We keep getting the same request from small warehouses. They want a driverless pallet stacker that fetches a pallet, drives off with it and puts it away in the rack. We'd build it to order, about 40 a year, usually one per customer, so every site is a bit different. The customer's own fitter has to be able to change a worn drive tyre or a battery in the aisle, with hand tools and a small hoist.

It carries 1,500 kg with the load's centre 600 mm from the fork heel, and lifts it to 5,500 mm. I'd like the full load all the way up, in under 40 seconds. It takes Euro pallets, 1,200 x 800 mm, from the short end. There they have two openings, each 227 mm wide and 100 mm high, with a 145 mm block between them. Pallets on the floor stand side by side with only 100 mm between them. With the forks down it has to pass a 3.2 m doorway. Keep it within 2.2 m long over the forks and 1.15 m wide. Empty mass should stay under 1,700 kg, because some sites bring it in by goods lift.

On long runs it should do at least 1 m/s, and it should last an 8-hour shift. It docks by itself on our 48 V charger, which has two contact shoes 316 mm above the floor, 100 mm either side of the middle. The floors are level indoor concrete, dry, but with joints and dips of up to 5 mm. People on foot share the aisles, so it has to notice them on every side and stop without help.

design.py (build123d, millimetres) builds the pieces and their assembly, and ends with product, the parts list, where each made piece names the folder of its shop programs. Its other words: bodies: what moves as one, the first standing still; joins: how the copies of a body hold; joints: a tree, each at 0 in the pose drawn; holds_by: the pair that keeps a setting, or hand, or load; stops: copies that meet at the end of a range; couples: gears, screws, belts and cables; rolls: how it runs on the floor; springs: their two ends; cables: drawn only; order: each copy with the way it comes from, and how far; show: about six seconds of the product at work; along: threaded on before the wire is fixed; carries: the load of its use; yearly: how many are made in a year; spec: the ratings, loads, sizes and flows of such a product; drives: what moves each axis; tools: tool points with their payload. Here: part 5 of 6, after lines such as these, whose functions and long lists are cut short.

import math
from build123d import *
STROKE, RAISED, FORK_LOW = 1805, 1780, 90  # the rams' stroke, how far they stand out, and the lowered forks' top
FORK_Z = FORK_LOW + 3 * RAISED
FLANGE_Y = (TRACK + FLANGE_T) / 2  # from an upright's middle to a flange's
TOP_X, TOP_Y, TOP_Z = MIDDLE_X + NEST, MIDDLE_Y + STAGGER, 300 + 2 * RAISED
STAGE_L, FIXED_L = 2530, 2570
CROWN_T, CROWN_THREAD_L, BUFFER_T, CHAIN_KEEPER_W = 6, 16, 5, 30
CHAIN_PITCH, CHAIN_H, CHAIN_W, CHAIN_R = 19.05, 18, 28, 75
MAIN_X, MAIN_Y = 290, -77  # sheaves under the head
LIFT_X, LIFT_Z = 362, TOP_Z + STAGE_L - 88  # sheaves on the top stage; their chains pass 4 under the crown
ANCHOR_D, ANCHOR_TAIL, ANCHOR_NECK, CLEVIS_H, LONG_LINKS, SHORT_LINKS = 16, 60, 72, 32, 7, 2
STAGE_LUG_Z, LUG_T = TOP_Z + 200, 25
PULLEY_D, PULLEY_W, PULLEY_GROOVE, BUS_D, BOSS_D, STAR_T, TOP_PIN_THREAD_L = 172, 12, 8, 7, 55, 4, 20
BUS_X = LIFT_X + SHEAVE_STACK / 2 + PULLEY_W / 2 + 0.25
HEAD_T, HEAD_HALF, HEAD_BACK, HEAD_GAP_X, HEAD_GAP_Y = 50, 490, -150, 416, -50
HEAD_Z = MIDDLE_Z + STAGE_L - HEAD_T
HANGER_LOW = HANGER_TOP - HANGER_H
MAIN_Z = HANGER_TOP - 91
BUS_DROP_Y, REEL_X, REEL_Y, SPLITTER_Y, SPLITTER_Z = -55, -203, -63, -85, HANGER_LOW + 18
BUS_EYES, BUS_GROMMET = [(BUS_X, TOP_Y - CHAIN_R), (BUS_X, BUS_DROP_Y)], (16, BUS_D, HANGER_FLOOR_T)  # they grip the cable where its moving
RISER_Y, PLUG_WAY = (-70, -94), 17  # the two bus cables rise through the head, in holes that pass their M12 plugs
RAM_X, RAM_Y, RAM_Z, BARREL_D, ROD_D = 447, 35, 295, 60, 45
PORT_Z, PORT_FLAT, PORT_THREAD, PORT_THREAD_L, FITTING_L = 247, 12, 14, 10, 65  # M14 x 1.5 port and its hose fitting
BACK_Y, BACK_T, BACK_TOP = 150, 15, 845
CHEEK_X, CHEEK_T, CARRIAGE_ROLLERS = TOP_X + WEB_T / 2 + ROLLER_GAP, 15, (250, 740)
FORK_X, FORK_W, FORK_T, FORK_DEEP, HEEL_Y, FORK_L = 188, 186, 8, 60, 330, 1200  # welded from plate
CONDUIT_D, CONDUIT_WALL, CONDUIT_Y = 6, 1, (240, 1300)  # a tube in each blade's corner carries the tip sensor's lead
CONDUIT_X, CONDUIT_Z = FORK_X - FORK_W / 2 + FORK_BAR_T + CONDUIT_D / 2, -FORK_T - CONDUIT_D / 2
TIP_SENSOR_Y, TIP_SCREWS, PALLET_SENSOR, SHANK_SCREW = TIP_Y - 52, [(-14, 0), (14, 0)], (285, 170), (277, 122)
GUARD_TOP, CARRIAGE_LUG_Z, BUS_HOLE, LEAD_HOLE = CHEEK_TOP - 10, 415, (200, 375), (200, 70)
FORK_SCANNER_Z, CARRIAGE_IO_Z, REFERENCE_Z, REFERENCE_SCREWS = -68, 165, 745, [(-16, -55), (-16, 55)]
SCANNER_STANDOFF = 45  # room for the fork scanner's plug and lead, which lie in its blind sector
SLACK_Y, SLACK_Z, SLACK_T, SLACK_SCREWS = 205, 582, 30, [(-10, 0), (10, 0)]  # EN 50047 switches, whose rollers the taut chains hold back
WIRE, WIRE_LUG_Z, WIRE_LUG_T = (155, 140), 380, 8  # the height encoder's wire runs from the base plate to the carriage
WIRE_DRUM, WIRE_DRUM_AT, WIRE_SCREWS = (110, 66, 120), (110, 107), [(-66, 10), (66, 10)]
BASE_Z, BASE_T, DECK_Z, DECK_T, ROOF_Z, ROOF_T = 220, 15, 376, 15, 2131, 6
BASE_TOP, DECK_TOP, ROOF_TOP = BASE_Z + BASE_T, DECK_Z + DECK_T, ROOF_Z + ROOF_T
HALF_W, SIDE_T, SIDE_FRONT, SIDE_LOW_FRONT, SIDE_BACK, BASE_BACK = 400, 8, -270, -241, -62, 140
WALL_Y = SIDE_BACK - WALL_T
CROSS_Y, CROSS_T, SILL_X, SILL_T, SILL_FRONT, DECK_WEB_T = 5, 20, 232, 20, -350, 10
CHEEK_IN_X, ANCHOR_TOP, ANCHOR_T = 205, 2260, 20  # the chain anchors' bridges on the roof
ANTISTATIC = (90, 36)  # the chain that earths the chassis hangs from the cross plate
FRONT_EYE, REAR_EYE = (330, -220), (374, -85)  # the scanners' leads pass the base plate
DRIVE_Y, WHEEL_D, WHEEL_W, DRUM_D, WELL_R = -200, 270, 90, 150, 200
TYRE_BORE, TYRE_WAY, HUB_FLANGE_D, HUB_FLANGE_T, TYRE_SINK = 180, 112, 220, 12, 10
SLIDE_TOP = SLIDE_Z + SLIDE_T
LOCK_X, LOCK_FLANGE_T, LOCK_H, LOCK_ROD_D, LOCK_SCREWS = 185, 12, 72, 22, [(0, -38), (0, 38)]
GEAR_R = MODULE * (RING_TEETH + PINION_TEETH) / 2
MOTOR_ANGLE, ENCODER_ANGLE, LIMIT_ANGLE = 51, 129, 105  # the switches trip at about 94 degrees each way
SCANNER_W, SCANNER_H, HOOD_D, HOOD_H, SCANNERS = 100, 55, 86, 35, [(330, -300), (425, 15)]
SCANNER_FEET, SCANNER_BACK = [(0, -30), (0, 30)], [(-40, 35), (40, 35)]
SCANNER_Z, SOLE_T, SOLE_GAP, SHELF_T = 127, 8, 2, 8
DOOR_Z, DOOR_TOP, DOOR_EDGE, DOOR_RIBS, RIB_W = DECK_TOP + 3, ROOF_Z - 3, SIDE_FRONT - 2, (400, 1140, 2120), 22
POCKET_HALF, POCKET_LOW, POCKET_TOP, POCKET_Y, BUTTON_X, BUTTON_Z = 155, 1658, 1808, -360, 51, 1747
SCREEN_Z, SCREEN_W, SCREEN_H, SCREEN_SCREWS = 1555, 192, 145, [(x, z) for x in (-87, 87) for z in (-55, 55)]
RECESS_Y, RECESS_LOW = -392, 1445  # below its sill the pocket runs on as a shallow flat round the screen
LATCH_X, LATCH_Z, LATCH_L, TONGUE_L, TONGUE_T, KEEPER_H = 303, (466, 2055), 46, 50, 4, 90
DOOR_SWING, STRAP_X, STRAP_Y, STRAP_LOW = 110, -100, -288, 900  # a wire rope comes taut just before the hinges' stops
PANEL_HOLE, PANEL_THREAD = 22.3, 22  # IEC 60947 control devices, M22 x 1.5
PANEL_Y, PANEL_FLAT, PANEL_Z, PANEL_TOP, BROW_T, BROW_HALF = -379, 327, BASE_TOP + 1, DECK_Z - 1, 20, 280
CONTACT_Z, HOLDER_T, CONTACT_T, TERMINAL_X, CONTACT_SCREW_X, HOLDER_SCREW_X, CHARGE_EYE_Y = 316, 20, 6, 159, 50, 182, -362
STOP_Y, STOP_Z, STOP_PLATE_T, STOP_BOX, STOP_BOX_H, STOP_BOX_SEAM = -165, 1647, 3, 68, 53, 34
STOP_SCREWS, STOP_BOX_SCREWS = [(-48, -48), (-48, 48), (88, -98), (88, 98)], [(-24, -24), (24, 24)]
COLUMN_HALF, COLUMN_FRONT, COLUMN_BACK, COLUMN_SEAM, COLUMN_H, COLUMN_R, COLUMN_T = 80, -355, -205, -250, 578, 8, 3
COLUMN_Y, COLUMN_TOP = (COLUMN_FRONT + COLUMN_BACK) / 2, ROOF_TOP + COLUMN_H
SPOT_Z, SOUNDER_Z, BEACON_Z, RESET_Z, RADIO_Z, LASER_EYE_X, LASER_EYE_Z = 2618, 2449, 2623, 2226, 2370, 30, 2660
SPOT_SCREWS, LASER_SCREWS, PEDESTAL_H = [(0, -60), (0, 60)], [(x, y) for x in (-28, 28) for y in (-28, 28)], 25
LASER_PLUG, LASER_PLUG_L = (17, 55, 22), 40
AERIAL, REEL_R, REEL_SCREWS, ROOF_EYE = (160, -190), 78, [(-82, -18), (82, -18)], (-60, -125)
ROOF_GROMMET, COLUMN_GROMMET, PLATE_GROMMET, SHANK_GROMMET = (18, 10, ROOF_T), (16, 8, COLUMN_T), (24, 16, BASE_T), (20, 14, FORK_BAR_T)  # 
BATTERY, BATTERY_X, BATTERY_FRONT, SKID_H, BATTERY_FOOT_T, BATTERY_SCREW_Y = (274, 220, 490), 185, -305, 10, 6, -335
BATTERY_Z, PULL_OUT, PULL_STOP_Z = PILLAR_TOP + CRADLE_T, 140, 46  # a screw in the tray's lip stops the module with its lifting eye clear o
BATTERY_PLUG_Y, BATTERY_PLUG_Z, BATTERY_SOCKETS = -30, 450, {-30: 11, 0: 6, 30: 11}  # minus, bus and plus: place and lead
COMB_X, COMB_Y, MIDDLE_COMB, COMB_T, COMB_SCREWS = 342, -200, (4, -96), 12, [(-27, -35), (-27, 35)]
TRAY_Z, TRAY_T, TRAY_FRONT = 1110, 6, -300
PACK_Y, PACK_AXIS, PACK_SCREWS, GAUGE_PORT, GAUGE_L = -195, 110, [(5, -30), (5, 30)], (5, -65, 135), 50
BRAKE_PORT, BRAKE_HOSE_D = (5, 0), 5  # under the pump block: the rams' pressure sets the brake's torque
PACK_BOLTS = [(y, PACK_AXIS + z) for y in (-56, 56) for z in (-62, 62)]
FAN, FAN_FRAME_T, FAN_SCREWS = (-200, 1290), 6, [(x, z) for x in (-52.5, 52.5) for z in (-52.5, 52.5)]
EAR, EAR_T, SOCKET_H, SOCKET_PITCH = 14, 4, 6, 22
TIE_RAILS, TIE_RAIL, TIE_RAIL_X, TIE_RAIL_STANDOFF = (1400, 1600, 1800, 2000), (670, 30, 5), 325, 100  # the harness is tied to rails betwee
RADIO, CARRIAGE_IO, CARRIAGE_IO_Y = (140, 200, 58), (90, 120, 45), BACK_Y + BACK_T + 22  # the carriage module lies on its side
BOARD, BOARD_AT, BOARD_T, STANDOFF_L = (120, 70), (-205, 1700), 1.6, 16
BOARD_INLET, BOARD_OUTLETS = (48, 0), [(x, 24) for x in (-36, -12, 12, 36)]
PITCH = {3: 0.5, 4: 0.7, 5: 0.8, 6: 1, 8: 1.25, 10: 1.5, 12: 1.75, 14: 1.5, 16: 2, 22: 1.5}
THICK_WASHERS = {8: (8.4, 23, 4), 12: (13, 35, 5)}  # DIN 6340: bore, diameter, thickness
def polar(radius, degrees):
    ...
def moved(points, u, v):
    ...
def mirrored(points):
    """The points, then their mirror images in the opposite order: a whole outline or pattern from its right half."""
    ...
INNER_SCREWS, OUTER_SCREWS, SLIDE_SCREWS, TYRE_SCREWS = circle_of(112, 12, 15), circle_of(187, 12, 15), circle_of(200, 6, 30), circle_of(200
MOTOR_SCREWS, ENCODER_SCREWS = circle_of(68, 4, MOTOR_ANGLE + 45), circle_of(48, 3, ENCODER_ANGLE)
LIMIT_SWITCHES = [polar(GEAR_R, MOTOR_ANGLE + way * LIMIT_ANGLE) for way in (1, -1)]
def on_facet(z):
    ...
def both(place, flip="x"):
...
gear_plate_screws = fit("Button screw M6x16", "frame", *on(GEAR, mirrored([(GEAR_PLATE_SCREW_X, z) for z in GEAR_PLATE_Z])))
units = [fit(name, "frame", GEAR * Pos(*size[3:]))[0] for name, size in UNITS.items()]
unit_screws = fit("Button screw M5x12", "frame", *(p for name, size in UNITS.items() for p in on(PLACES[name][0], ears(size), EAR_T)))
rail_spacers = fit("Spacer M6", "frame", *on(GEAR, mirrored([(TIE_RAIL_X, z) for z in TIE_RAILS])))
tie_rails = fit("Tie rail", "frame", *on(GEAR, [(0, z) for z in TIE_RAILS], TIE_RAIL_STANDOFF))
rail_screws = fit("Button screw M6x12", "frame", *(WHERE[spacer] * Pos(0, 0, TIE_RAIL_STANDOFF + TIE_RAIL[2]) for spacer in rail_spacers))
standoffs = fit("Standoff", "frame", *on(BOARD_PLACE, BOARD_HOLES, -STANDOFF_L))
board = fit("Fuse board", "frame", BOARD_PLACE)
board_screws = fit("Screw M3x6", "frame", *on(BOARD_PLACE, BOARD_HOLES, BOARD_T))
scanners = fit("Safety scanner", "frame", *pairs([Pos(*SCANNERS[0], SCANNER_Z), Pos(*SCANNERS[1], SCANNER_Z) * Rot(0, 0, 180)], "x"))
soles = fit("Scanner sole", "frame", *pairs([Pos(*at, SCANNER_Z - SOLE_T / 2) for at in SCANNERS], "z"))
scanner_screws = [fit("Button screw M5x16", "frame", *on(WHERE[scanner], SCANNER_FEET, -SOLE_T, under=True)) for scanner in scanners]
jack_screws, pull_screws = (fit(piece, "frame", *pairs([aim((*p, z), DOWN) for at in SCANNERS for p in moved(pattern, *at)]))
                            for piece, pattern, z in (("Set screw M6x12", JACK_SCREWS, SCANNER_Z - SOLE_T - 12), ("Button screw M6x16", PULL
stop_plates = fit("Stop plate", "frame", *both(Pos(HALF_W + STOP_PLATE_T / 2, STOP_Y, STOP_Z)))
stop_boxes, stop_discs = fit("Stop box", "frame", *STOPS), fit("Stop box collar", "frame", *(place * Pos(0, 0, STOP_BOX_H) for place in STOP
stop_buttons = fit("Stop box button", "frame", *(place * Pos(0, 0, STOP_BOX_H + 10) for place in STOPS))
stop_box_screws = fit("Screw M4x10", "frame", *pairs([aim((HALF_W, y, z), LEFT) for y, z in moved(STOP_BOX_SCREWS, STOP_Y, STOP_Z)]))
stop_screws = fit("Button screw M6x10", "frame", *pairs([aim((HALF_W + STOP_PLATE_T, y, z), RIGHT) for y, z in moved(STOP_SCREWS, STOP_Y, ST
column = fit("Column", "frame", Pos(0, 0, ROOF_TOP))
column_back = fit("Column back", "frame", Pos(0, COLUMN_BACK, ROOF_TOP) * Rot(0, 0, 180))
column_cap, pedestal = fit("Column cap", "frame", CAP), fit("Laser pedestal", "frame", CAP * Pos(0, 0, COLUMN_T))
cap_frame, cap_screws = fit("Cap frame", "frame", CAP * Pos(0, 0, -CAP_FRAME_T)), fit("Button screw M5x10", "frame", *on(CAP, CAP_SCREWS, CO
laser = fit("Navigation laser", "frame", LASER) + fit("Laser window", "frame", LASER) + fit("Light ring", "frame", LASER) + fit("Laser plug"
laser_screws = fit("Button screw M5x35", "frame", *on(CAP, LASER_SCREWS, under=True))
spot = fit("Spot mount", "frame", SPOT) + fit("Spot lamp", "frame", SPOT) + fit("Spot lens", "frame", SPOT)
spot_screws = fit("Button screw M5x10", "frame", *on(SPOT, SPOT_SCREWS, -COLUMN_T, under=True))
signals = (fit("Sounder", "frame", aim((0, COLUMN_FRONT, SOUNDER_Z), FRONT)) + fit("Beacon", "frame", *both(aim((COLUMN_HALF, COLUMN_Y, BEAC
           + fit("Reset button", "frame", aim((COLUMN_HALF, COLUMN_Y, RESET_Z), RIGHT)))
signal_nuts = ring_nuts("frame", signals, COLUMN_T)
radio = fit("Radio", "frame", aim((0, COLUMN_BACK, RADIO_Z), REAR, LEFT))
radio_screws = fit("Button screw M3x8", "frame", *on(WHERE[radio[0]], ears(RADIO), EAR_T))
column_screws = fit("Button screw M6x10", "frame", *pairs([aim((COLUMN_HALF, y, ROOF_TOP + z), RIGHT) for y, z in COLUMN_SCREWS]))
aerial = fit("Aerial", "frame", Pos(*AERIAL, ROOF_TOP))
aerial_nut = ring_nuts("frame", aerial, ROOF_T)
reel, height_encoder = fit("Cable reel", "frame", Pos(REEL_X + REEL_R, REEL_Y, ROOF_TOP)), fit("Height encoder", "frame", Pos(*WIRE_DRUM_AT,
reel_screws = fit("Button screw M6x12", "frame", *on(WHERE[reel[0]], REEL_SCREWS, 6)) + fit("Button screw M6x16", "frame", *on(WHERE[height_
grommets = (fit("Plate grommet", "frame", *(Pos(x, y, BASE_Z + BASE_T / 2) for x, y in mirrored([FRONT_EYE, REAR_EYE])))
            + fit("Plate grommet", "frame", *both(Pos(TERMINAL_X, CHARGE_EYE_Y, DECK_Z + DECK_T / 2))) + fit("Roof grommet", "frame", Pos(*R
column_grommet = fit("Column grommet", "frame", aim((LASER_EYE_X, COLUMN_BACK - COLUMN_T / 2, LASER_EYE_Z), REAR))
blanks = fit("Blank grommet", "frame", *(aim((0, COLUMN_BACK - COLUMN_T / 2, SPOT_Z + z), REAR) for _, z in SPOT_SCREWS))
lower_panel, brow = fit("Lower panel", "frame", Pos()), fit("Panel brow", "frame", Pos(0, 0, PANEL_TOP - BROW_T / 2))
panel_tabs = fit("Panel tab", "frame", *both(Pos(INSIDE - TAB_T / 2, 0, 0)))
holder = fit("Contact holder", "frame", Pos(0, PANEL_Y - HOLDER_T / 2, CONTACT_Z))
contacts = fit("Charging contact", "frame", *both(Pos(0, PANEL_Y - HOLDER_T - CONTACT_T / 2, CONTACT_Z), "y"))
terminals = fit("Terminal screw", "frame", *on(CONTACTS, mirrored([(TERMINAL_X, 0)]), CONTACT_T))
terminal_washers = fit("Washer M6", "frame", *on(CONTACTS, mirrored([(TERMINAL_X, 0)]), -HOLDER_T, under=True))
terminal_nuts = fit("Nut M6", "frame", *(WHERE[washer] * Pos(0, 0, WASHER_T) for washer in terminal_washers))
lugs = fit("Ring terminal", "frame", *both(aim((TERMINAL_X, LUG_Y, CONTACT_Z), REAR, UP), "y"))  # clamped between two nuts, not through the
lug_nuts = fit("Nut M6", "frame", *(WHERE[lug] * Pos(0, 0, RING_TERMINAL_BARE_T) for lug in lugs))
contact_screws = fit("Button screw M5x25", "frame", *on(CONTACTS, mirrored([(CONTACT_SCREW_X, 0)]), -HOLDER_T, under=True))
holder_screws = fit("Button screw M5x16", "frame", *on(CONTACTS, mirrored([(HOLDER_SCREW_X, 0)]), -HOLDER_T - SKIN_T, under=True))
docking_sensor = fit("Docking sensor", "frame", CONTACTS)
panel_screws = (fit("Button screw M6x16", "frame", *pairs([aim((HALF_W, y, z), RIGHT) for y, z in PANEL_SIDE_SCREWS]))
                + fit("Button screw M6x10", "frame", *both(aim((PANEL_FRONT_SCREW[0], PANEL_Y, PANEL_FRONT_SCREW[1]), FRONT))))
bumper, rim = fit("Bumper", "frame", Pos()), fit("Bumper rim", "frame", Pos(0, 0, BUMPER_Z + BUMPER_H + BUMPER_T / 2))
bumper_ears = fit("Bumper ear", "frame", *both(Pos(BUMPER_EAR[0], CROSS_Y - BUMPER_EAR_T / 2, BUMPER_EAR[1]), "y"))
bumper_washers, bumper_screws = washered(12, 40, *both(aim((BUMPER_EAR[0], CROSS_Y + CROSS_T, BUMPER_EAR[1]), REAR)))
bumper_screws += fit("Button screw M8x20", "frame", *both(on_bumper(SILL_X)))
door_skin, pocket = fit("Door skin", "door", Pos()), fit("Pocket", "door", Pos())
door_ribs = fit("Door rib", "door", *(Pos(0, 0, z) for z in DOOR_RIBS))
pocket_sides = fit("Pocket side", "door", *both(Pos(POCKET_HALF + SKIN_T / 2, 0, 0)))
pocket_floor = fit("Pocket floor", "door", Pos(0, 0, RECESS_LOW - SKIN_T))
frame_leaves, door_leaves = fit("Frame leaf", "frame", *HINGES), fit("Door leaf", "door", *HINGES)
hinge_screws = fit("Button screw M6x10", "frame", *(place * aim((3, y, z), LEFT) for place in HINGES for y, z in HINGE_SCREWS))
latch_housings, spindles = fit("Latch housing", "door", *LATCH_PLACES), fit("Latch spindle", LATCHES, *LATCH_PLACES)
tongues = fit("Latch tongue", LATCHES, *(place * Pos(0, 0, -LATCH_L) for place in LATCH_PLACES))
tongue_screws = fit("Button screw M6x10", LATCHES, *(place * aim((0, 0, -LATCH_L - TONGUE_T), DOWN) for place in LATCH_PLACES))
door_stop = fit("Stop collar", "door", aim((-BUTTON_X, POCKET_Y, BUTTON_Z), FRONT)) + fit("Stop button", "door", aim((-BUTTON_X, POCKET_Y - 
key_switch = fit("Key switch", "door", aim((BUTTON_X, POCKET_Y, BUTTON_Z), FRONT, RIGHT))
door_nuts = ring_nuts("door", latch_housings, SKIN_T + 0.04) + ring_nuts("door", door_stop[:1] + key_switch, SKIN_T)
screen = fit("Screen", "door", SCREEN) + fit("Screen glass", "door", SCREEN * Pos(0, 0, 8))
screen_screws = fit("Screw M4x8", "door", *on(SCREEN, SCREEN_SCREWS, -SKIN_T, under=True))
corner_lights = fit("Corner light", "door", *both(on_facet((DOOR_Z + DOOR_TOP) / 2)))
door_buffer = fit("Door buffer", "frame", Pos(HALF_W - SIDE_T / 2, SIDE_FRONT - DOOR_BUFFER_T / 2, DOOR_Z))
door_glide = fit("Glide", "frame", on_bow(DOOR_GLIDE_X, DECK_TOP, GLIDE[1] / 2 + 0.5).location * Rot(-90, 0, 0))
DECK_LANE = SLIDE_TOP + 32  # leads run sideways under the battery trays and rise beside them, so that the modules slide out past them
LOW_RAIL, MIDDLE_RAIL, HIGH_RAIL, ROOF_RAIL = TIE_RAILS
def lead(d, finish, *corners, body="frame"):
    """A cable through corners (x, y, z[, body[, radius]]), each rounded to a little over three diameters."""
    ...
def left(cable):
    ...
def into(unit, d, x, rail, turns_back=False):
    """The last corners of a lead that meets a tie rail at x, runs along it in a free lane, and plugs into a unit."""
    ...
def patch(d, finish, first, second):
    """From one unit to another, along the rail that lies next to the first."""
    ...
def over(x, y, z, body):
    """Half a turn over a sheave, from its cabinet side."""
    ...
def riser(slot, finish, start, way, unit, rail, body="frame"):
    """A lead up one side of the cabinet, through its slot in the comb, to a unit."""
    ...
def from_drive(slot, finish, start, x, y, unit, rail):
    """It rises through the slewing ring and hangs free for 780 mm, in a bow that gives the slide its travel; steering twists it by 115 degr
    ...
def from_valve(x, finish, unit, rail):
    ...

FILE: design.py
def from_contact(way):
    x, y = way * TERMINAL_X, LUG_Y + RING_TERMINAL_BARE_TUBE / 2
    return [(x, y, CONTACT_Z + LUG_REACH), (x, y, CONTACT_Z + LUG_REACH + 10), (x, CHARGE_EYE_Y - 3, DECK_Z - 4), (x, CHARGE_EYE_Y - 3, DECK_LANE), (x, -295, DECK_LANE), (way * COMB_X, -275, DECK_LANE)]


def from_batteries(finish, place, unit, rail):
    """A lead from each module, so that either comes out while the other stays plugged."""
    d, y = BATTERY_SOCKETS[place], BATTERY_FRONT + BATTERY_PLUG_Y
    return [lead(d, finish, (x, y, BATTERY_Z + BATTERY_PLUG_Z), (x, y, 1290), *into(unit, d, x, rail)) for x in (place + BATTERY_X, place - BATTERY_X)]


def from_column(d, finish, start, x, y, unit):
    return lead(d, finish, *start, (x, y, start[-1][2]), (x, y, 2085), *into(unit, d, x, ROOF_RAIL))


def from_door(d, start, z, k, unit, rail):
    """It crosses to the cabinet in a slack loop beside the hinge."""
    x = -345 - 7 * k
    return lead(d, GREY, *start, (x, -310, z), (x, -310, z - 160), (x, -262, z - 160, "frame"), *into(unit, d, x, rail), body="door")


def on_carriage(d, finish, *corners, socket_at):
    """A lead that ends in the carriage module; socket_at: the socket's column, and 1 on top or -1 below."""
    x, end = socket_at[0] * SOCKET_PITCH, CARRIAGE_IO_Z + socket_at[1] * CARRIAGE_IO[0] / 2
    way = [*corners, (x, CARRIAGE_IO_Y, end + socket_at[1] * 25), (x, CARRIAGE_IO_Y, end)]
    return lead(d, finish, *((x, y, FORK_Z + z) for x, y, z in way), body="carriage")


def bus(way, y):
    """From the splitter over the head, over the top pulley, into the carriage."""
    x, top, eye, io = way * BUS_X, HEAD_Z + HEAD_T + 26, FORK_Z + BUS_HOLE[1] - 2, FORK_Z + CARRIAGE_IO_Z + CARRIAGE_IO[0] / 2
    inlet = way * 2 * SOCKET_PITCH
    return lead(BUS_D, VIOLET, (REEL_X, y, SPLITTER_Z + 12), (REEL_X, y, top), (x, BUS_DROP_Y, top), (x, BUS_DROP_Y, HANGER_LOW - 90), (x, TOP_Y - CHAIN_R, HANGER_LOW - 90),
                (x, TOP_Y - CHAIN_R, HANGER_LOW + 20), *over(x, TOP_Y, LIFT_Z, "top stage"), (x, TOP_Y + CHAIN_R, FORK_Z + 720, "carriage"), (x, 44, FORK_Z + 620), (x, 44, FORK_Z + 480, "carriage", 50),
                (x, 130, eye), (x, BUS_HOLE[0], eye), (inlet, BUS_HOLE[0], eye), (inlet, CARRIAGE_IO_Y, eye - 80), (inlet, CARRIAGE_IO_Y, io), body="middle stage")


STEEL, BLACK, RED, ORANGE, GREY, YELLOW, VIOLET, BLUE = "zinc steel", "black rubber", "red plastic", "orange plastic", "grey plastic", "yellow plastic", "#8a5fc8 plastic", "blue plastic"
PORT, PACK_TOP = TRAY_Z + TRAY_T + 70, TRAY_Z + TRAY_T + PACK_AXIS
MOTOR_AT, ENCODER_AT = polar(GEAR_R, MOTOR_ANGLE), polar(GEAR_R, ENCODER_ANGLE)
main_chain = lead(CHAIN_H, STEEL, (MAIN_X, MAIN_Y - CHAIN_R, ANCHOR_TOP + chain_reach(LONG_LINKS)), *over(MAIN_X, MAIN_Y, MAIN_Z, "middle stage"),
                  (MAIN_X, MAIN_Y + CHAIN_R, STAGE_LUG_Z + chain_reach(LONG_LINKS), "top stage"))
lift_chain = lead(CHAIN_H, STEEL, (LIFT_X, TOP_Y - CHAIN_R, HANGER_LOW + chain_reach(SHORT_LINKS)), *over(LIFT_X, TOP_Y, LIFT_Z, "top stage"),
                  (LIFT_X, TOP_Y + CHAIN_R, FORK_Z + CARRIAGE_LUG_Z + chain_reach(LONG_LINKS), "carriage"), body="middle stage")
# DN6 compact hose, 400 bar, least bend radius 45
hoses = [lead(14, BLACK, (x, PACK_Y - 77, PORT), (x, -320, PORT), (way * 361, -320, PORT), (way * 361, -320, 1000), (way * 361, -185, 800), (way * 361, -185, 305),
              (way * 295, -70, PORT_Z), (way * 295, RAM_Y, PORT_Z), (way * (RAM_X - PORT_FLAT - FITTING_L), RAM_Y, PORT_Z)) for way, x in ((1, 22), (-1, -12))]
# DN2 hose, 400 bar, least bend radius 20; it hangs in front of the drive's leads
brake_hose = lead(BRAKE_HOSE_D, BLACK, *((x, DRIVE_Y + y, z, body, 20) for x, y, z, body in (
    (*BRAKE_INLET[:2], WHEEL_D / 2 + BRAKE_INLET[2], "steering"), (*BRAKE_INLET[:2], CHANNEL_Z, "steering"), (BRAKE_INLET[0], -90, CHANNEL_Z, "steering"),
    (0, -90, CHANNEL_Z, "steering"), (0, -22, CHANNEL_Z, "steering"), (0, -22, 500, "steering"))), (BRAKE_PORT[0], DRIVE_Y - 100, 760, "frame", 200),
    (BRAKE_PORT[0], PACK_Y, 1000, "frame", 100), (BRAKE_PORT[0], PACK_Y, TRAY_Z + TRAY_T - SWIVEL_L))
tip_lead = on_carriage(3, BLACK, (FORK_X, TIP_SENSOR_Y - 28, -15), (FORK_X, TIP_SENSOR_Y - 60, -15), (CONDUIT_X, CONDUIT_Y[1] + 25, CONDUIT_Z), (CONDUIT_X, 215, CONDUIT_Z),
                       (140, LEAD_HOLE[0], 30), (140, LEAD_HOLE[0], LEAD_HOLE[1] - 2), (2 * SOCKET_PITCH, LEAD_HOLE[0], LEAD_HOLE[1] - 2), socket_at=(2, -1))
SLACK_X, PALLET_X, SOCKET_Z = CHEEK_X + CHEEK_T + SLACK_T / 2, FORK_X + FORK_W / 2 + 7, SCANNER_Z + 27
slack_lead = on_carriage(4, YELLOW, (SLACK_X, SLACK_Y, SLACK_Z - SLACK_GLAND), (SLACK_X, SLACK_Y, 450), (SLACK_X, BUS_HOLE[0], BUS_HOLE[1] + 4), (SOCKET_PITCH, BUS_HOLE[0], BUS_HOLE[1] + 4), socket_at=(1, 1))
SCANNER_WAYS = {  # by the comb's slot
    2: [(SCANNERS[0][0], SCANNERS[0][1] + 56, SOCKET_Z), (*FRONT_EYE, SOCKET_Z), (*FRONT_EYE, 270), (COMB_X, FRONT_EYE[1], 350)],
    6: [(SCANNERS[1][0], SCANNERS[1][1] - 56, SOCKET_Z), (SCANNERS[1][0], REAR_EYE[1], SOCKET_Z), (*REAR_EYE, 175), (*REAR_EYE, 270), (COMB_X, -140, 350), (COMB_X, -140, 420)]}
WIRE_X, WIRE_Y, WIRE_Z = WIRE_DRUM_AT[0] + WIRE_PLUG[0], WIRE_DRUM_AT[1] + WIRE_PLUG[1], BASE_TOP + WIRE_PLUG[2]
(REAR_SWITCH, FRONT_SWITCH), SWITCH_Z = moved(LIMIT_SWITCHES, 0, DRIVE_Y), SLIDE_TOP + LIMIT_TAIL
PLUG_X, PLUG_Y, PLUG_Z = LASER_PLUG[0], COLUMN_Y + LASER_PLUG[1] + LASER_PLUG_L, COLUMN_TOP + COLUMN_T + PEDESTAL_H + LASER_PLUG[2]
CONTROLLERS = ("Traction controller", "Steering controller", "Pump controller")
CABLES = [
    main_chain, left(main_chain), lift_chain, left(lift_chain), *hoses, brake_hose,
    lead(3, STEEL, (STRAP_X, STRAP_Y, TRAY_Z), (STRAP_X, STRAP_Y, TRAY_Z + 20), (STRAP_X, -356, TRAY_Z + 20), (STRAP_X, -356, STRAP_LOW), (*STRAP_EYE, STRAP_LOW, "door"), (*STRAP_EYE, DOOR_RIBS[1])),  # door strap
    lead(4, STEEL, *((ANTISTATIC[0], y, z) for y, z in [(CROSS_Y, ANTISTATIC[1]), (50, ANTISTATIC[1]), (50, 2)])),  # antistatic chain
    # 48 V
    *from_batteries(BLACK, -30, "Pump controller", LOW_RAIL), *from_batteries(RED, 30, "Main fuse", MIDDLE_RAIL),
    patch(11, RED, "Main fuse", "Isolator"), patch(11, RED, "Isolator", "Main contactor"), patch(11, RED, "Main contactor", "Pump controller"),
    from_drive(3, ORANGE, [(-103, 0, 215), (-103, 0, CHANNEL_Z)], -14, 0, "Traction controller", LOW_RAIL),
    from_drive(5, ORANGE, [(MOTOR_AT[0] - 46, MOTOR_AT[1], CHANNEL_Z), (3.5, MOTOR_AT[1], CHANNEL_Z)], 3.5, 18, "Steering controller", LOW_RAIL),
    *(lead(9, ORANGE, (x, PACK_Y, PACK_TOP + 100), (x, PACK_Y, PACK_TOP + 120), *into("Pump controller", 9, x, LOW_RAIL)) for x in (-130, -110, -90)),
    patch(8, RED, "Main contactor", "Branch fuses"), patch(8, RED, "Branch fuses", "Steering controller"), patch(8, RED, "Branch fuses", "Traction controller"),
    patch(8, BLACK, "Pump controller", "Steering controller"), patch(8, BLACK, "Pump controller", "Traction controller"),
    patch(5, RED, "Precharge module", "Main contactor"), patch(5, RED, "Main contactor", "Precharge module"),
    patch(8, RED, "Isolator", "Branch fuses"), patch(5, RED, "Branch fuses", "Converter"), patch(5, BLACK, "Pump controller", "Converter"),
    # charging
    riser(5, RED, from_contact(1), 1, "Charge contactor", LOW_RAIL), riser(5, BLACK, from_contact(-1), -1, "Pump controller", LOW_RAIL),
    patch(8, RED, "Charge contactor", "Branch fuses"), patch(8, RED, "Branch fuses", "Isolator"), patch(8, RED, "Service socket", "Branch fuses"), patch(8, BLACK, "Service socket", "Pump controller"),
    patch(5, GREY, "Output module", "Charge contactor"), *from_batteries(VIOLET, 0, "Computer", HIGH_RAIL),
    riser(1, GREY, [(0, PANEL_Y + 4, CONTACT_Z), (0, PANEL_Y + 22, CONTACT_Z), (0, PANEL_Y + 22, 356), (TERMINAL_X, CHARGE_EYE_Y + 5, 356), (TERMINAL_X, CHARGE_EYE_Y + 5, DECK_LANE - 12),
                    (TERMINAL_X + 10, -305, DECK_LANE - 12), (COMB_X, -285, DECK_LANE - 12)], 1, "Output module", HIGH_RAIL),  # from the docking sensor
    # 24 V and bus
    patch(6, GREY, "Converter", "Buffer module"), patch(6, GREY, "Buffer module", BOARD_INLET),
    *(patch(5, GREY, outlet, unit) for outlet, unit in zip(BOARD_OUTLETS, ("Computer", "Safety controller", "Output module", "Network switch"))),
    patch(6, BLUE, "Network switch", "Computer"), patch(6, VIOLET, "Computer", "Safety controller"), patch(6, VIOLET, "Safety controller", "Output module"),

    patch(6, VIOLET, "Computer", "Traction controller"), patch(6, VIOLET, "Traction controller", "Steering controller"), patch(6, VIOLET, "Steering controller", "Pump controller"),
    *(patch(5, GREY, "Output module", controller) for controller in CONTROLLERS),  # their logic supply
    from_valve(22, GREY, "Pump controller", LOW_RAIL),  # the lowering valve
    from_drive(1, GREY, [(MOTOR_AT[0] - 46, MOTOR_AT[1], CHANNEL_Z - ROTOR_SOCKET_DROP), (25, MOTOR_AT[1], CHANNEL_Z - ROTOR_SOCKET_DROP), (-1, MOTOR_AT[1], CHANNEL_Z - 6),
                         (-1, 60, CHANNEL_Z - 6), (-1, 40, CHANNEL_Z - 6)], -1, 6, "Steering controller", LOW_RAIL),  # the steering motor's own encoder
    lead(4, GREY, (FAN[0], WALL_Y - 26, FAN[1] + 60), (FAN[0], WALL_Y - 26, FAN[1] + 76), (FAN[0], -205, FAN[1] + 76), *into("Output module", 4, FAN[0], HIGH_RAIL)),
    riser(7, GREY, [(*REAR_SWITCH, SWITCH_Z), (*REAR_SWITCH, DECK_LANE + 15), (-COMB_X - 8, -128, DECK_LANE + 15)], -1, "Steering controller", LOW_RAIL, "slide"),
    riser(7, GREY, [(*FRONT_SWITCH, SWITCH_Z), (*FRONT_SWITCH, DECK_LANE + 15), (110, -280, DECK_LANE + 15), (COMB_X, -262, DECK_LANE + 15)], 1, "Steering controller", LOW_RAIL, "slide"),
    # stop circuit: outputs
    *(patch(5, YELLOW, "Safety controller", unit) for unit in ("Main contactor", "Precharge module", *CONTROLLERS)),
    from_drive(2, YELLOW, [(109, 4, 199), (109, 4, CHANNEL_Z)], 14, 4, "Safety controller", HIGH_RAIL),  # the brake's coil
    from_valve(-12, YELLOW, "Safety controller", HIGH_RAIL),  # the holding valve
    *(riser(0, YELLOW, [(way * x, DRIVE_Y + y, SLIDE_TOP + LOCK_PLUG[2]) for x, y in ((LOCK_X, LOCK_PLUG[1]), (LOCK_X, -55), (COMB_X, -55))], way, "Safety controller", HIGH_RAIL, "slide") for way in (1, -1)),
    # stop circuit: speed, steering angle, height, load and lean; the first two are handed on to their drives
    from_drive(4, YELLOW, [(151, 0, 175), (151, 0, 208), (110, -4, 208), (110, -4, CHANNEL_Z)], 22, -4, "Safety controller", HIGH_RAIL),
    from_drive(6, YELLOW, [(ENCODER_AT[0] + 38, ENCODER_AT[1], CHANNEL_Z), (-4.5, ENCODER_AT[1], CHANNEL_Z)], -4.5, 28, "Safety controller", HIGH_RAIL),
    *(patch(5, GREY, "Safety controller", controller) for controller in CONTROLLERS[:2]),
    riser(4, YELLOW, [(WIRE_X, WIRE_Y, WIRE_Z), (WIRE_X, -42, WIRE_Z), (290, -42, WIRE_Z), (COMB_X - 3, -150, 350), (COMB_X - 3, -150, 420)], 1, "Safety controller", HIGH_RAIL),
    lead(5, YELLOW, *((GAUGE_PORT[0], PACK_Y + GAUGE_PORT[1] - y, TRAY_Z + TRAY_T + GAUGE_PORT[2] + z) for y, z in ((GAUGE_L, 0), (GAUGE_L + 22, 0), (GAUGE_L + 22, 40))),
         (GAUGE_PORT[0], -270, LOW_RAIL), *into("Safety controller", 5, GAUGE_PORT[0], HIGH_RAIL)),
    patch(5, YELLOW, "Lean sensor", "Safety controller"),
    # stop circuit: scanners, buttons and the carriage's safe bus
    *(riser(slot, YELLOW, [(way * x, y, z) for x, y, z in path], way, "Safety controller", HIGH_RAIL) for way in (1, -1) for slot, path in SCANNER_WAYS.items()),
    *(lead(6, YELLOW, (way * (HALF_W + STOP_PLATE_T), STOP_Y, STOP_Z), (way * 360, STOP_Y, STOP_Z), *into("Safety controller", 6, way * 360, HIGH_RAIL)) for way in (1, -1)),
    from_door(6, [(-BUTTON_X, POCKET_Y + BARREL_L, BUTTON_Z), (-BUTTON_X, -310, BUTTON_Z)], BUTTON_Z, 0, "Safety controller", HIGH_RAIL),
    from_door(5, [(BUTTON_X, POCKET_Y + BARREL_L, BUTTON_Z), (BUTTON_X, -300, BUTTON_Z)], BUTTON_Z + 20, 1, "Safety controller", HIGH_RAIL),
    from_column(5, GREY, [(COLUMN_HALF - BARREL_L, COLUMN_Y, RESET_Z)], 28, COLUMN_Y, "Safety controller"),
    lead(BUS_D, VIOLET, (REEL_X + REEL_R, REEL_Y - 26, 2170), (REEL_X + REEL_R, ROOF_EYE[1], 2170), (*ROOF_EYE, 2170), (*ROOF_EYE, 2045), (ROOF_EYE[0], -200, 2045),
         *into("Safety controller", BUS_D, 40, ROOF_RAIL)),
    # door, column and roof
    from_door(6, [(0, RECESS_Y + 36, SCREEN_Z), (0, -310, SCREEN_Z)], SCREEN_Z, 2, "Network switch", MIDDLE_RAIL),
    *(from_door(4, [tuple(Plane(place).from_local_coords((0, 0, -z))) for z in (0, 50)], STRIP_EYE_Z - 30 - 15 * k, k, "Output module", ROOF_RAIL) for k, place in enumerate(both(on_facet(STRIP_EYE_Z)))),
    from_column(6, BLUE, [(PLUG_X, PLUG_Y, PLUG_Z), (PLUG_X, PLUG_Y + 21, PLUG_Z), (LASER_EYE_X, PLUG_Y + 21, LASER_EYE_Z), (LASER_EYE_X, -232, LASER_EYE_Z)], 20, -258, "Computer"),
    from_column(5, GREY, [(0, COLUMN_FRONT, SPOT_Z), (0, -335, SPOT_Z)], -16, -305, "Output module"),
    from_column(5, GREY, [(0, COLUMN_FRONT + BARREL_L, SOUNDER_Z)], 0, -300, "Output module"),
    *(from_column(5, GREY, [(way * (COLUMN_HALF - BARREL_L), COLUMN_Y, BEACON_Z)], way * 16, COLUMN_Y, "Output module") for way in (1, -1)),
    from_column(6, BLUE, [(0, COLUMN_BACK, RADIO_Z)], 0, -252, "Computer"),
    lead(5, BLACK, (*AERIAL, ROOF_TOP - BARREL_L), (*AERIAL, 2070), (-20, -258, 2070), (-20, -258, RADIO_Z), (-20, COLUMN_BACK, RADIO_Z)),
    # mast and carriage; at full lift the reel has paid out 2.2 m, and the height encoder 5.6 m
    lead(BUS_D, BLACK, (REEL_X, REEL_Y, ROOF_TOP + 100), (REEL_X, REEL_Y, SPLITTER_Z - 12, "middle stage")),
    lead(1, STEEL, (*WIRE, BASE_TOP + WIRE_MOUTH), (*WIRE, FORK_Z + WIRE_LUG_Z + WIRE_LUG_T, "carriage")),
    bus(-1, RISER_Y[1]), bus(1, RISER_Y[0]), tip_lead, left(tip_lead), slack_lead, left(slack_lead),
    on_carriage(4, BLACK, (PALLET_X, PALLET_SENSOR[0] - 28, PALLET_SENSOR[1]), (PALLET_X, 225, PALLET_SENSOR[1]), (PALLET_X + 13, LEAD_HOLE[0], 130),
                (PALLET_X + 13, LEAD_HOLE[0], LEAD_HOLE[1] + 4), (SOCKET_PITCH, LEAD_HOLE[0], LEAD_HOLE[1] + 4), socket_at=(1, -1)),
    on_carriage(6, YELLOW, (0, BACK_Y + SCANNER_STANDOFF - 6, FORK_SCANNER_Z + 27), (0, BACK_Y + 19, FORK_SCANNER_Z + 27), (0, BACK_Y + 19, 40), socket_at=(0, -1)),
    on_carriage(4, BLACK, (30, BACK_Y, REFERENCE_Z), (30, 180, REFERENCE_Z), (0, 180, 430), socket_at=(0, 1))]


# ================================================================ pieces
ANTHRACITE, SIGNAL_RED = "#232933 paint", "#f5281e paint"
MADE = [  # material, finish, pieces; the 42CrMo4 bar is bought quenched and tempered
    ("structural steel S355", ANTHRACITE, ["Base plate", "Cross plate", "Leg tie", "Sill", "Bumper post", "Scanner shelf", "Leg bar", "Leg cover", "Leg sole", "Leg cap",
        "Leg nose", "Deck web", "Deck", "Panel lug", "Side plate", "Hinge side plate", "Foot block", "Ram foot", "Guard post", "Ram collar", "Battery pillar", "Back wall",
        "Pump tray", "Batten", "Mast beam", "Roof beam", "Roof", "Anchor cheek", "Anchor bridge", "Column foot", "Latch keeper", "Mast foot", "Mast tie", "Mast bridge",
        "Bridge cap", "Middle rung", "Head rung", "Head plate", "Top rung", "Stage lug", "Top pin", "Pin plate", "Roller stub", "Crown", "Hanger plate", "Hanger cheek",
        "Hanger floor", "Hanger gusset", "Carriage plate", "Carriage cheek", "Carriage lug", "Wire lug", "Load guard", "Fork top", "Fork heel", "Fork nose", "Bogie link",
        "Laser pedestal", "Head gusset", "Castor leg", "Castor pad", "Slide plate", "Guide sleeve", "Fan frame", "Apron", "Side box", "Left side box", "Carriage stub", "Hanger rib"]),
    ("wear steel 450 HB", ANTHRACITE, ["Fork bar"]),
    ("mild steel S235", ANTHRACITE, ["Fork conduit", "Cap frame"]),
    ("steel DC01", ANTHRACITE, ["Gear guard", "Column", "Column back", "Column cap"]),
    ("steel DC01", SIGNAL_RED, ["Door skin", "Door rib", "Pocket", "Pocket side", "Pocket floor", "Lower panel", "Stop plate", "Post cover"]),
    ("structural steel S355", SIGNAL_RED, ["Panel brow", "Panel tab", "Bumper", "Bumper rim", "Bumper ear"]),
    ("aluminium 6061-T6", "aluminium", ["Gear plate", "Tie rail"]),
    ("mild steel S235", "zinc steel", ["Turntable", "Star washer", "Battery tray", "Scanner sole", "Encoder cup"]),
    ("spring steel", "blackened spring steel", ["Drive spring"]),
    ("alloy steel 42CrMo4", "blackened steel", ["Wheel axle", "Bogie pivot", "Sheave pin", "Ring gear", "Steering pinion", "Guide post", "Encoder pinion"]),
    ("steel C45", "blackened steel", ["Chain sheave", "Pilot ring", "Spring cap"]),
    ("acetal (POM)", "black plastic", ["Cable pulley", "Cable comb"]),
    ("acetal (POM)", "#c8322a plastic", ["Contact holder"]),
    ("copper", "copper", ["Charging contact"]),
    ("galvanised steel DX51D", "zinc steel", ["Castor shim", "Foot shim", "Tie shim"]),
    ("FR4", "green", ["Fuse board"]),
]


def tapped(d, starts, way, depth, male=False, pitch=None):
    return [{"male": male, "d": d, "pitch": pitch or PITCH[d], "from": list(Vector(*p)), "to": list(Vector(*p) + Vector(*way) * depth)} for p in starts]


def unit(name, finish, grams, material="steel", threads=None):
    return {"bought": name, "finish": finish, "material": material, "grams": grams, **({"threads": threads} if threads else {})}


def device(name, finish, grams, material="PA6", length=BARREL_L):
    return unit(name, finish, grams, material, tapped(PANEL_THREAD, [(0, 0, 0)], DOWN, length, male=True))


# The brake's springs give 6 N m, and its hydraulic booster adds 8 N m between 40 and 175 bar
WHEEL_DRIVE = ("wheel drive for a 270 x 90 tyre, 48 V 1500 W synchronous motor, planetary gearbox 34:1, "
               "spring brake 6 + 8 N m with oil booster, 24 V, two-channel safety encoder 2500 lines, 1300 kg")
LOCK = "hydraulic locking cylinder 40/22 x 24, self-contained, self-extending, 20 kN, latching seat valve 24 V with position switch"
C_PROFILE, I_PROFILE = (f"hot-rolled mast profile {shape}, 18MnNb6, for 70 mm rollers, cut to length, notched and bored" for shape in ("C 100 x 35", "I 100 x 60"))
CROWN_THREADS = tapped(6, [(0, y, STAGE_L) for y in (-FLANGE_Y, FLANGE_Y)], DOWN, CROWN_THREAD_L)
RAM_PORTS = [tapped(PORT_THREAD, [(-way * PORT_FLAT, 0, PORT_Z - RAM_Z)], (way, 0, 0), PORT_THREAD_L + 2) for way in (1, -1)]
PORT_STUD = tapped(PORT_THREAD, [(0, 0, 0)], DOWN, PORT_THREAD_L, male=True)
STEERING_DRIVE, STEERING_SENSOR = "brushless planetary gear motor 48 V 500 W with encoder, 46:1, keyed shaft 19", "two-channel absolute multiturn safety encoder 58 mm, clamping flange, keyed shaft 10, CANopen Safety, 24 V 1 W"
SLEWING_RING, CASTOR = "crossed roller bearing RU148X, 90 x 210 x 25, sealed, counterbored rings, static 76.8 kN", "heavy swivel castor 100 x 50 polyurethane, plate 100 x 85, 135 high, 500 kg"
RAM, POWER_PACK = "hydraulic plunger cylinder 45 x 1805, single-acting, 250 bar, with hose-burst valve", "hydraulic pump unit with motor 48 V 4000 W, 10.5 l/min at 190 bar, relief at 200 bar, 10 l tank, holding and lowering valves in series, 24 V, shut without current"
ROLLER, SHEAVE_BEARING = "mast roller bearing 30 x 70 x 25, sealed, static 30 kN", "full-complement roller bearing SL04 5006, 30 x 55 x 34, sealed, static 57 kN"
NAVIGATION, FLOOR_SPOT = "navigation laser scanner 360 degrees with status ring, 24 V 10 W", "blue LED floor spot 24 V 6 W"
STOP_STATION, STOP = "emergency stop station 68 x 68, 36 mm head, 2 NC", "emergency stop button 22 mm, 36 mm head, twist release, 2 NC"
TOUCH_PANEL, HINGE, LATCH = "touch screen display module 7 inch, 24 V 8 W", "stop hinge 80 x 60, 110 degrees, one leaf to weld", "quarter-turn latch M22, grip 46, square key"
ANCHOR_THREAD = tapped(ANCHOR_D, [(0, 0, -ANCHOR_TAIL)], UP, ANCHOR_TAIL + ANCHOR_NECK, male=True)
BOUGHT = {
    "Load wheel": unit("polyurethane wheel 80 x 60, bore 20, ball-bearing, steel centre, 600 kg", "#b9a456 plastic", 1300),
    "Castor plate": unit(CASTOR, "black paint", 650), "Castor fork": unit(CASTOR, "black paint", 1050), "Castor wheel": unit(CASTOR, "black plastic", 1500),
    "Drive housing": unit(WHEEL_DRIVE, "#2a2c30 paint", 21000, "cast iron", tapped(8, [(*p, DRIVE_TOP) for p in INNER_SCREWS], DOWN, THREAD_L)),
    "Traction motor": unit(WHEEL_DRIVE, "black paint", 11000), "Traction brake": unit(WHEEL_DRIVE, "blackened steel", 3400),
    "Traction encoder": unit(WHEEL_DRIVE, "black paint", 300, "aluminium"),
    "Wheel hub": unit(WHEEL_DRIVE, "#2a2c30 paint", 6000, "cast iron", tapped(8, [(*p, WHEEL_W / 2) for p in TYRE_SCREWS], DOWN, HUB_FLANGE_T)),
    "Drive wheel": unit("polyurethane drive wheel 270 x 90 on a steel band, bore 180, six bolts, 1300 kg", "#5a1612 plastic", 9500),
    "Guide bush": unit("wrapped plain bush ISO 3547 35 x 39 x 30, steel-backed PTFE", "tin", 52),
    "Lock cylinder": unit(LOCK, "zinc steel", 1500), "Lock rod": unit(LOCK, "chrome", 300),
    "Fixed upright": unit(C_PROFILE, ANTHRACITE, 35200), "Left fixed upright": unit(C_PROFILE, ANTHRACITE, 35200), "Middle upright": unit(I_PROFILE, ANTHRACITE, 49300),
    "Top upright": unit(I_PROFILE, ANTHRACITE, 49600, threads=CROWN_THREADS), "Left top upright": unit(I_PROFILE, ANTHRACITE, 49600, threads=CROWN_THREADS),
    "Steering motor": unit(STEERING_DRIVE, "black paint", 5400, threads=tapped(6, MOTOR_SCREWS, DOWN, 14)), "Steering shaft": unit(STEERING_DRIVE, "ground steel", 200),
    "Steering encoder": unit(STEERING_SENSOR, "aluminium", 330, "aluminium", tapped(4, ENCODER_SCREWS, DOWN, 8)), "Encoder shaft": unit(STEERING_SENSOR, "ground steel", 50),
    "Slewing outer ring": unit(SLEWING_RING, "ground steel", 3040, "bearing steel"), "Slewing inner ring": unit(SLEWING_RING, "ground steel", 1860, "bearing steel"),
    "Limit switch": unit("inductive proximity switch M12, 24 V, range 6 mm, with lock nut", "nickel", 35, "brass", tapped(12, [(0, 0, 0)], DOWN, LIMIT_REACH, True, 1)),
    "Ram barrel": unit(RAM, ANTHRACITE, 18500, threads=RAM_PORTS[0]), "Left ram barrel": unit(RAM, ANTHRACITE, 18500, threads=RAM_PORTS[1]), "Ram rod": unit(RAM, "#e8e8e4 chrome", 31500),
    "Hose fitting": unit("hose fitting DN6 with swivel nut and sealed adapter M14 x 1.5, 400 bar", "zinc steel", 100, threads=PORT_STUD),
    "Hose swivel": unit("rotary swivel for a DN2 hose, sealed stud M14 x 1.5, 400 bar", "zinc steel", 90, threads=PORT_STUD),
    "Pressure sensor": unit("two-channel safety pressure sensor 250 bar, M14 x 1.5, 24 V", "stainless steel", 110, "stainless steel", PORT_STUD),
    "Pump block": unit(POWER_PACK, "aluminium", 7000, "aluminium", tapped(10, PACK_SCREWS, UP, 20) + tapped(PORT_THREAD, [GAUGE_PORT], REAR, PORT_THREAD_L + 2)
                       + tapped(PORT_THREAD, [(*BRAKE_PORT, 0)], UP, PORT_THREAD_L + 2)),
    "Pump motor": unit(POWER_PACK, "black paint", 24000),
    "Oil tank": unit(POWER_PACK, "black paint", 12000, threads=tapped(8, [(40, *p) for p in PACK_BOLTS], RIGHT, 16)),
    "Roller ring": unit(ROLLER, "ground steel", 120, "bearing steel"), "Mast roller": unit(ROLLER, "ground steel", 450, "bearing steel"),
    "Sheave inner ring": unit(SHEAVE_BEARING, "ground steel", 190, "bearing steel"), "Sheave outer ring": unit(SHEAVE_BEARING, "ground steel", 180, "bearing steel"),
    "Chain end": unit("leaf chain LH1244, 98 kN, with anchor bolt M16", "zinc steel", 650, threads=ANCHOR_THREAD),
    "Short chain end": unit("leaf chain LH1244, 98 kN, on its anchor bolt M16", "zinc steel", 480, threads=ANCHOR_THREAD),
    "Buffer": unit("self-adhesive polyurethane buffer pad 70 x 50 x 5", "light grey plastic", 21, "polyurethane"),
    "Glide": unit("self-adhesive polyamide glide strip 64 x 15 x 2.5", "light grey plastic", 2.7, "PA6"),
    "Battery": unit("lithium iron phosphate battery module 48 V 115 Ah, steel case on UHMW-PE skids, with protection, thermistors, fuse and CAN charge gauge", "grey paint", 75000),
    "Fan": unit("fan 120 x 25, 24 V 3 W", "black plastic", 160, "PBT"),
    "Traction controller": unit("motor controller 48 V 120 A, CANopen, safe torque off, logic supply 24 V", "aluminium", 1300, "aluminium"),
    "Steering controller": unit("motor controller 48 V 40 A, CANopen, safe torque off, logic supply 24 V", "aluminium", 700, "aluminium"),
    "Pump controller": unit("pump motor controller 48 V 250 A, CANopen, safe torque off, logic supply 24 V, proportional valve output", "aluminium", 2600, "aluminium"),
    "Main contactor": unit("contactor 48 V 200 A with mirror contact, coil 24 V", "black plastic", 650, "PA6"), "Charge contactor": unit("contactor 48 V 100 A, coil 24 V", "black plastic", 400, "PA6"),
    "Precharge module": unit("precharge module 48 V: fused resistor 33 ohm 100 W and relay, coil 24 V", "aluminium", 250, "aluminium"),
    "Buffer module": unit("capacitor buffer module 24 V, 10 A for 2 s", "grey plastic", 700, "aluminium"),
    "Service socket": unit("keyed charging socket 48 V 80 A, finger-safe, with cap", "blue plastic", 150, "PC"),
    "Isolator": unit("battery isolator 48 V 250 A", "red plastic", 400, "PA6"), "Main fuse": unit("fuse 200 A 80 V in its holder", "black plastic", 180, "PA6"),
    "Branch fuses": unit("four bolt-down fuses in one holder, 100 A, 30 A, 10 A and 80 A, 58 V", "black plastic", 220, "PA6"),
    "Converter": unit("dc converter 48 V to 24 V 300 W, fused", "aluminium", 900, "aluminium"), "Network switch": unit("ethernet switch, 5 ports, 24 V 3 W", "grey plastic", 300, "aluminium"),
    "Computer": unit("fanless navigation computer 24 V 35 W", "dark grey paint", 2100, "aluminium"),
    "Safety controller": unit("two-channel safety controller 24 V 10 W, with speed and position monitor, CANopen Safety, outputs of 2 A", "yellow plastic", 1200, "PC"),
    "Lean sensor": unit("two-channel safety inclination sensor, two axes, 24 V 1 W", "yellow plastic", 90, "PBT"),
    "Output module": unit("CANopen output driver board in its case, 24 V, 12 outputs of 2 A, 4 inputs", "grey plastic", 300, "PC"),
    "Carriage module": unit("two-channel safety input and output module IP67, CANopen Safety, 24 V 2 W", "dark grey plastic", 400, "PBT"), "Radio": unit("wireless client 24 V 5 W", ANTHRACITE, 700, "aluminium"),
    "Safety scanner": unit("safety laser scanner 275 degrees, 24 V 4 W", "#30343c plastic", 750, "aluminium",
                           tapped(5, SCANNER_FEET, UP, 10) + tapped(5, [(x, SCANNER_W / 2, z) for x, z in SCANNER_BACK], FRONT, 10)),
    "Tip sensor": unit("photoelectric sensor 24 V", "light grey plastic", 60, "PBT"), "Pallet sensor": unit("photoelectric sensor 24 V, metal case", "stainless steel", 90, "stainless steel"),
    "Docking sensor": unit("infrared docking sensor M12, 24 V", "light grey plastic", 30, "PBT", tapped(12, [(0, 0, 0)], DOWN, HOLDER_T + 4, True, 1)),
    "Reference switch": unit("inductive proximity switch 24 V, range 10 mm, on a stem and bracket", "aluminium", 300, "aluminium"), "Cable splitter": unit("M12 bus splitter, 3 sockets", "light grey plastic", 90, "PBT"),
    "Cable reel": unit("spring cable reel with slip ring, 3 m, 24 V 4 A and CAN", "black plastic", 2000, "PA6"),
    "Height encoder": unit("two-channel draw-wire safety encoder 6 m, with wire-break detection, CANopen Safety, 24 V 2 W", "black paint", 1600, "aluminium"),
    **{name: unit("safety position switch EN 50047 with sprung roller lever, 2 positive-opening contacts", "#c8322a plastic", 90, "PA6") for name in ("Slack switch", "Left slack switch")},
    **{name: unit("screw-on cable tie saddle 36 x 14", finish, 4, "PA6") for name, finish in (("Post clip", "black plastic"), ("White post clip", "white plastic"))},
    **{f"Spacer M{d}": unit(f"hexagon spacer M{d} x {length}, male and female, steel", "zinc steel", grams,
                            threads=tapped(d, [(0, 0, 0)], DOWN, SPACER_STUD, male=True) + tapped(d, [(0, 0, length)], DOWN, SPACER_THREAD_L))
       for d, length, grams in ((5, SCANNER_STANDOFF, 19), (6, TIE_RAIL_STANDOFF, 67))},
    "Navigation laser": unit(NAVIGATION, "black plastic", 700, "aluminium", tapped(5, LASER_SCREWS, UP, 10)), "Laser window": unit(NAVIGATION, "#a01c34 plastic", 45, "acrylic"),
    "Light ring": unit(NAVIGATION, "#35d98a plastic", 50, "PC"), "Laser plug": unit(NAVIGATION, "#5a8fe0 plastic", 12, "PBT"),
    "Spot mount": unit(FLOOR_SPOT, "black paint", 250, "aluminium", tapped(5, SPOT_SCREWS, UP, 10)), "Spot lamp": unit(FLOOR_SPOT, "#4a4a4a paint", 450, "aluminium"),
    "Spot lens": unit(FLOOR_SPOT, "#2020b0 plastic", 15, "PC"),
    "Sounder": device("panel sounder M22, 24 V 2 W", "#2c2c2e plastic", 110), "Beacon": device("panel LED beacon M22, 24 V 2 W, smoked dome", "#38383a plastic", 80, "PC"),
    "Reset button": device("push button 22 mm, 1 NO", "stainless steel", 60, "stainless steel"), "Aerial": device("wireless aerial 2.4 and 5 GHz, M22 foot", "#77797c plastic", 160),
    "Stop box": unit(STOP_STATION, "#a8a8aa plastic", 130, "PC", tapped(4, mirrored(STOP_BOX_SCREWS), UP, 10)), "Stop box collar": unit(STOP_STATION, "yellow plastic", 15, "PC"),
    "Stop box button": unit(STOP_STATION, "red plastic", 14, "PA6"), "Stop collar": device(STOP, "yellow plastic", 45), "Stop button": unit(STOP, "red plastic", 14, "PA6"),
    "Key switch": device("key switch 22 mm, 2 positions, 1 NO", "chrome", 60, "zinc"),
    "Screen": unit(TOUCH_PANEL, "#58585a plastic", 650, "PC", tapped(4, SCREEN_SCREWS, UP, 8)),
    "Screen glass": unit(TOUCH_PANEL, "#f2f2ee plastic", 60, "glass"), "Corner light": unit("self-adhesive LED signal strip 68 x 1730, 24 V 10 W, opal", "#f4f4fa plastic", 400, "PC"),
    "Frame leaf": unit(HINGE, "zinc steel", 95), "Door leaf": unit(HINGE, SIGNAL_RED, 70),
    "Latch housing": device(LATCH, "#e4e4e4 paint", 90, "zinc", LATCH_L - 1), "Latch spindle": unit(LATCH, "chrome", 40, "zinc", tapped(6, [(0, 0, 0.2 - LATCH_L - TONGUE_T)], UP, 11.8)),
    "Latch tongue": unit("cam 50 x 20 x 4 with ramps, for a quarter-turn latch with an 8 mm square", "zinc steel", 33),
    "Ring nut": unit("ring nut M22 x 1.5", "grey plastic", 4, "PA6", tapped(PANEL_THREAD, [(0, 0, 0)], UP, 6)),
    "Circlip 25": {**unit("shaft circlip DIN 471 25 x 1.2, groove 23.9 x 1.3", "blackened spring steel", 1.8, "spring steel"), "flexible": True},
    "Circlip 30": {**unit("shaft circlip DIN 471 30 x 1.5, groove 28.6 x 1.6", "blackened spring steel", 3.2, "spring steel"), "flexible": True},
    **{name: unit("slit rubber grommet for a {} mm hole, bore {}, {} mm panel".format(*size), "black rubber", 4, "rubber EPDM")
       for name, size in (("Plate grommet", PLATE_GROMMET), ("Shank grommet", SHANK_GROMMET), ("Bus grommet", BUS_GROMMET), ("Roof grommet", ROOF_GROMMET), ("Column grommet", COLUMN_GROMMET))},
    "Blank grommet": unit("rubber blanking plug for a 14 mm hole, 3 mm panel", "black rubber", 2, "rubber EPDM"),
    "Roller shim": unit("shim ring 30 x 42 x 2, steel, DIN 988", "steel", 10.6), "Sheave spacer": unit("support ring 30 x 42 x 2.5, spring steel, DIN 988", "steel", 13, "spring steel"),
    **{f"Thick washer M{d}": unit(f"thick washer DIN 6340 {bore:g} x {diameter} x {thickness}, hardened steel", "zinc steel", grams)
       for (d, (bore, diameter, thickness)), grams in zip(THICK_WASHERS.items(), (11, 33))},
    "Rod shim": unit("support ring 25 x 35 x 2, spring steel, DIN 988", "steel", 7.4, "spring steel"),
    "Door buffer": unit("self-adhesive EPDM foam strip 8 x 3", "black foam", 6, "foam"), "Ring terminal": unit("bare ring terminal 16 mm2, M6", "tin", 4.9, "copper, tinned"),
    "Terminal screw": {"bought": "ISO7380 M6x45", "finish": "brass", "material": "brass"}, "Nut M6": {"bought": "ISO4032 M6", "finish": "brass", "material": "brass"},
    "Washer M6": {"bought": "ISO7089 M6", "finish": "zinc steel"}, "Standoff": {"bought": f"STANDOFF M3x{STANDOFF_L}"},

    **{name: {"bought": f"{standard} {name.split()[-1]}", "finish": "zinc steel"} for name in PLACES
       for kind, standard in (("Screw M", "ISO4762"), ("Button screw M", "ISO7380"), ("Set screw M", "ISO4026"), ("Nut M16", "ISO4032")) if name.startswith(kind)}}


def hinge(name, carrier, copy, **more):
    """A joint about a copy's own axis, which moves the body of the same name."""
    seat = Plane(WHERE[copy])
    return {"name": name, "type": "hinge", "on": carrier, "moves": name, "at": list(seat.origin), "axis": list(seat.z_dir), **more}


def stage(name, carrier, body, x, y):
    return {"name": name, "type": "slide", "on": carrier, "moves": body, "at": [x, y, HEAD_Z], "axis": list(UP), "range": [-RAISED, STROKE - RAISED]}


def lifted_to(stroke):
    """A place of the rams, with the turn that the chains give their sheaves."""
    return {"lift": stroke, **{name: round(math.degrees((-1) ** k * stroke / CHAIN_R)) for k, name in enumerate(SHEAVES + sides("pulley"))}}


def copies(name, piece):
    return [place * piece for place in PLACES[name]]


if __name__ == "__main__":
    assembly = Compound(children=[
        *copies("Base plate", make_base_plate()),  # Base plate
        *copies("Cross plate", make_cross_plate()),  # Cross plate
        *copies("Leg tie", make_leg_tie()),  # Leg tie
        *copies("Sill", make_sill()),  # Sill
        *copies("Bumper post", make_bumper_post()),  # Bumper post
        *copies("Scanner shelf", make_scanner_shelf()),  # Scanner shelf
        *copies("Scanner sole", make_scanner_sole()),  # Scanner sole
        *copies("Leg bar", make_leg_bar()),  # Leg bar
        *copies("Leg cover", make_leg_cover()),  # Leg cover
        *copies("Leg sole", make_leg_sole()),  # Leg sole
        *copies("Leg cap", make_leg_cap()),  # Leg cap
        *copies("Leg nose", make_leg_nose()),  # Leg nose
        *copies("Deck web", make_deck_web()),  # Deck web
        *copies("Deck", make_deck()),  # Deck
        *copies("Panel lug", make_panel_lug()),  # Panel lug
        *copies("Side plate", make_side_plate()),  # Side plate
        *copies("Hinge side plate", make_hinge_side_plate()),  # Hinge side plate
        *copies("Foot block", make_foot_block()),  # Foot block
        *copies("Ram foot", make_ram_foot()),  # Ram foot
        *copies("Guard post", make_guard_post()),  # Guard post
        *copies("Ram collar", make_ram_collar()),  # Ram collar
        *copies("Battery pillar", make_battery_pillar()),  # Battery pillar
        *copies("Battery tray", make_battery_tray()),  # Battery tray
        *copies("Back wall", make_back_wall()),  # Back wall
        *copies("Pump tray", make_pump_tray()),  # Pump tray
        *copies("Batten", make_batten()),  # Batten
        *copies("Mast beam", make_mast_beam()),  # Mast beam
        *copies("Roof beam", make_roof_beam()),  # Roof beam
        *copies("Roof", make_roof()),  # Roof
        *copies("Anchor cheek", make_anchor_cheek()),  # Anchor cheek
        *copies("Anchor bridge", make_anchor_bridge()),  # Anchor bridge
        *copies("Column foot", make_column_foot()),  # Column foot
        *copies("Latch keeper", make_latch_keeper()),  # Latch keeper
        *copies("Fixed upright", make_fixed_upright()),  # Fixed upright
        *copies("Left fixed upright", make_left_fixed_upright()),  # Left fixed upright
        *copies("Middle upright", make_middle_upright()),  # Middle upright
        *copies("Top upright", make_top_upright()),  # Top upright
        *copies("Left top upright", make_left_top_upright()),  # Left top upright
        *copies("Mast foot", make_mast_foot()),  # Mast foot
        *copies("Mast tie", make_mast_tie()),  # Mast tie
        *copies("Mast bridge", make_mast_bridge()),  # Mast bridge
        *copies("Bridge cap", make_bridge_cap()),  # Bridge cap
        *copies("Middle rung", make_middle_rung()),  # Middle rung
        *copies("Head rung", make_head_rung()),  # Head rung
        *copies("Head plate", make_head_plate()),  # Head plate
        *copies("Top rung", make_top_rung()),  # Top rung
        *copies("Stage lug", make_stage_lug()),  # Stage lug
        *copies("Top pin", make_top_pin()),  # Top pin
        *copies("Pin plate", make_pin_plate()),  # Pin plate
        *copies("Roller stub", make_roller_stub()),  # Roller stub
        *copies("Carriage stub", make_carriage_stub()),  # Carriage stub
        *copies("Crown", make_crown()),  # Crown
        *copies("Hanger plate", make_hanger_plate()),  # Hanger plate
        *copies("Hanger cheek", make_hanger_cheek()),  # Hanger cheek
        *copies("Hanger floor", make_hanger_floor()),  # Hanger floor
        *copies("Hanger gusset", make_hanger_gusset()),  # Hanger gusset
        *copies("Hanger rib", make_hanger_rib()),  # Hanger rib
        *copies("Carriage plate", make_carriage_plate()),  # Carriage plate
        *copies("Carriage cheek", make_carriage_cheek()),  # Carriage cheek
        *copies("Carriage lug", make_carriage_lug()),  # Carriage lug
        *copies("Wire lug", make_wire_lug()),  # Wire lug
        *copies("Load guard", make_load_guard()),  # Load guard
        *copies("Fork bar", make_fork_bar()),  # Fork bar
        *copies("Fork top", make_fork_top()),  # Fork top
        *copies("Fork conduit", make_fork_conduit()),  # Fork conduit
        *copies("Fork heel", make_fork_heel()),  # Fork heel
        *copies("Fork nose", make_fork_nose()),  # Fork nose
        *copies("Bogie link", make_bogie_link()),  # Bogie link
        *copies("Laser pedestal", make_laser_pedestal()),  # Laser pedestal
        *copies("Head gusset", make_head_gusset()),  # Head gusset
        *copies("Castor leg", make_castor_leg()),  # Castor leg
        *copies("Castor pad", make_castor_pad()),  # Castor pad
        *copies("Guide post", make_guide_post()),  # Guide post
        *copies("Guide sleeve", make_guide_sleeve()),  # Guide sleeve
        *copies("Slide plate", make_slide_plate()),  # Slide plate
        *copies("Drive spring", make_drive_spring()),  # Drive spring
        *copies("Spring cap", make_spring_cap()),  # Spring cap
        *copies("Fan frame", make_fan_frame()),  # Fan frame
        *copies("Apron", make_apron()),  # Apron
        *copies("Side box", make_side_box()),  # Side box
        *copies("Left side box", make_left_side_box()),  # Left side box
        *copies("Gear guard", make_gear_guard()),  # Gear guard
        *copies("Column", make_column()),  # Column
        *copies("Column back", make_column_back()),  # Column back
        *copies("Column cap", make_column_cap()),  # Column cap
        *copies("Cap frame", make_cap_frame()),  # Cap frame
        *copies("Door skin", make_door_skin()),  # Door skin
        *copies("Door rib", make_door_rib()),  # Door rib
        *copies("Pocket", make_pocket()),  # Pocket
        *copies("Pocket side", make_pocket_side()),  # Pocket side
        *copies("Pocket floor", make_pocket_floor()),  # Pocket floor
        *copies("Lower panel", make_lower_panel()),  # Lower panel
        *copies("Stop plate", make_stop_plate()),  # Stop plate
        *copies("Post cover", make_post_cover()),  # Post cover
        *copies("Panel brow", make_panel_brow()),  # Panel brow
        *copies("Panel tab", make_panel_tab()),  # Panel tab
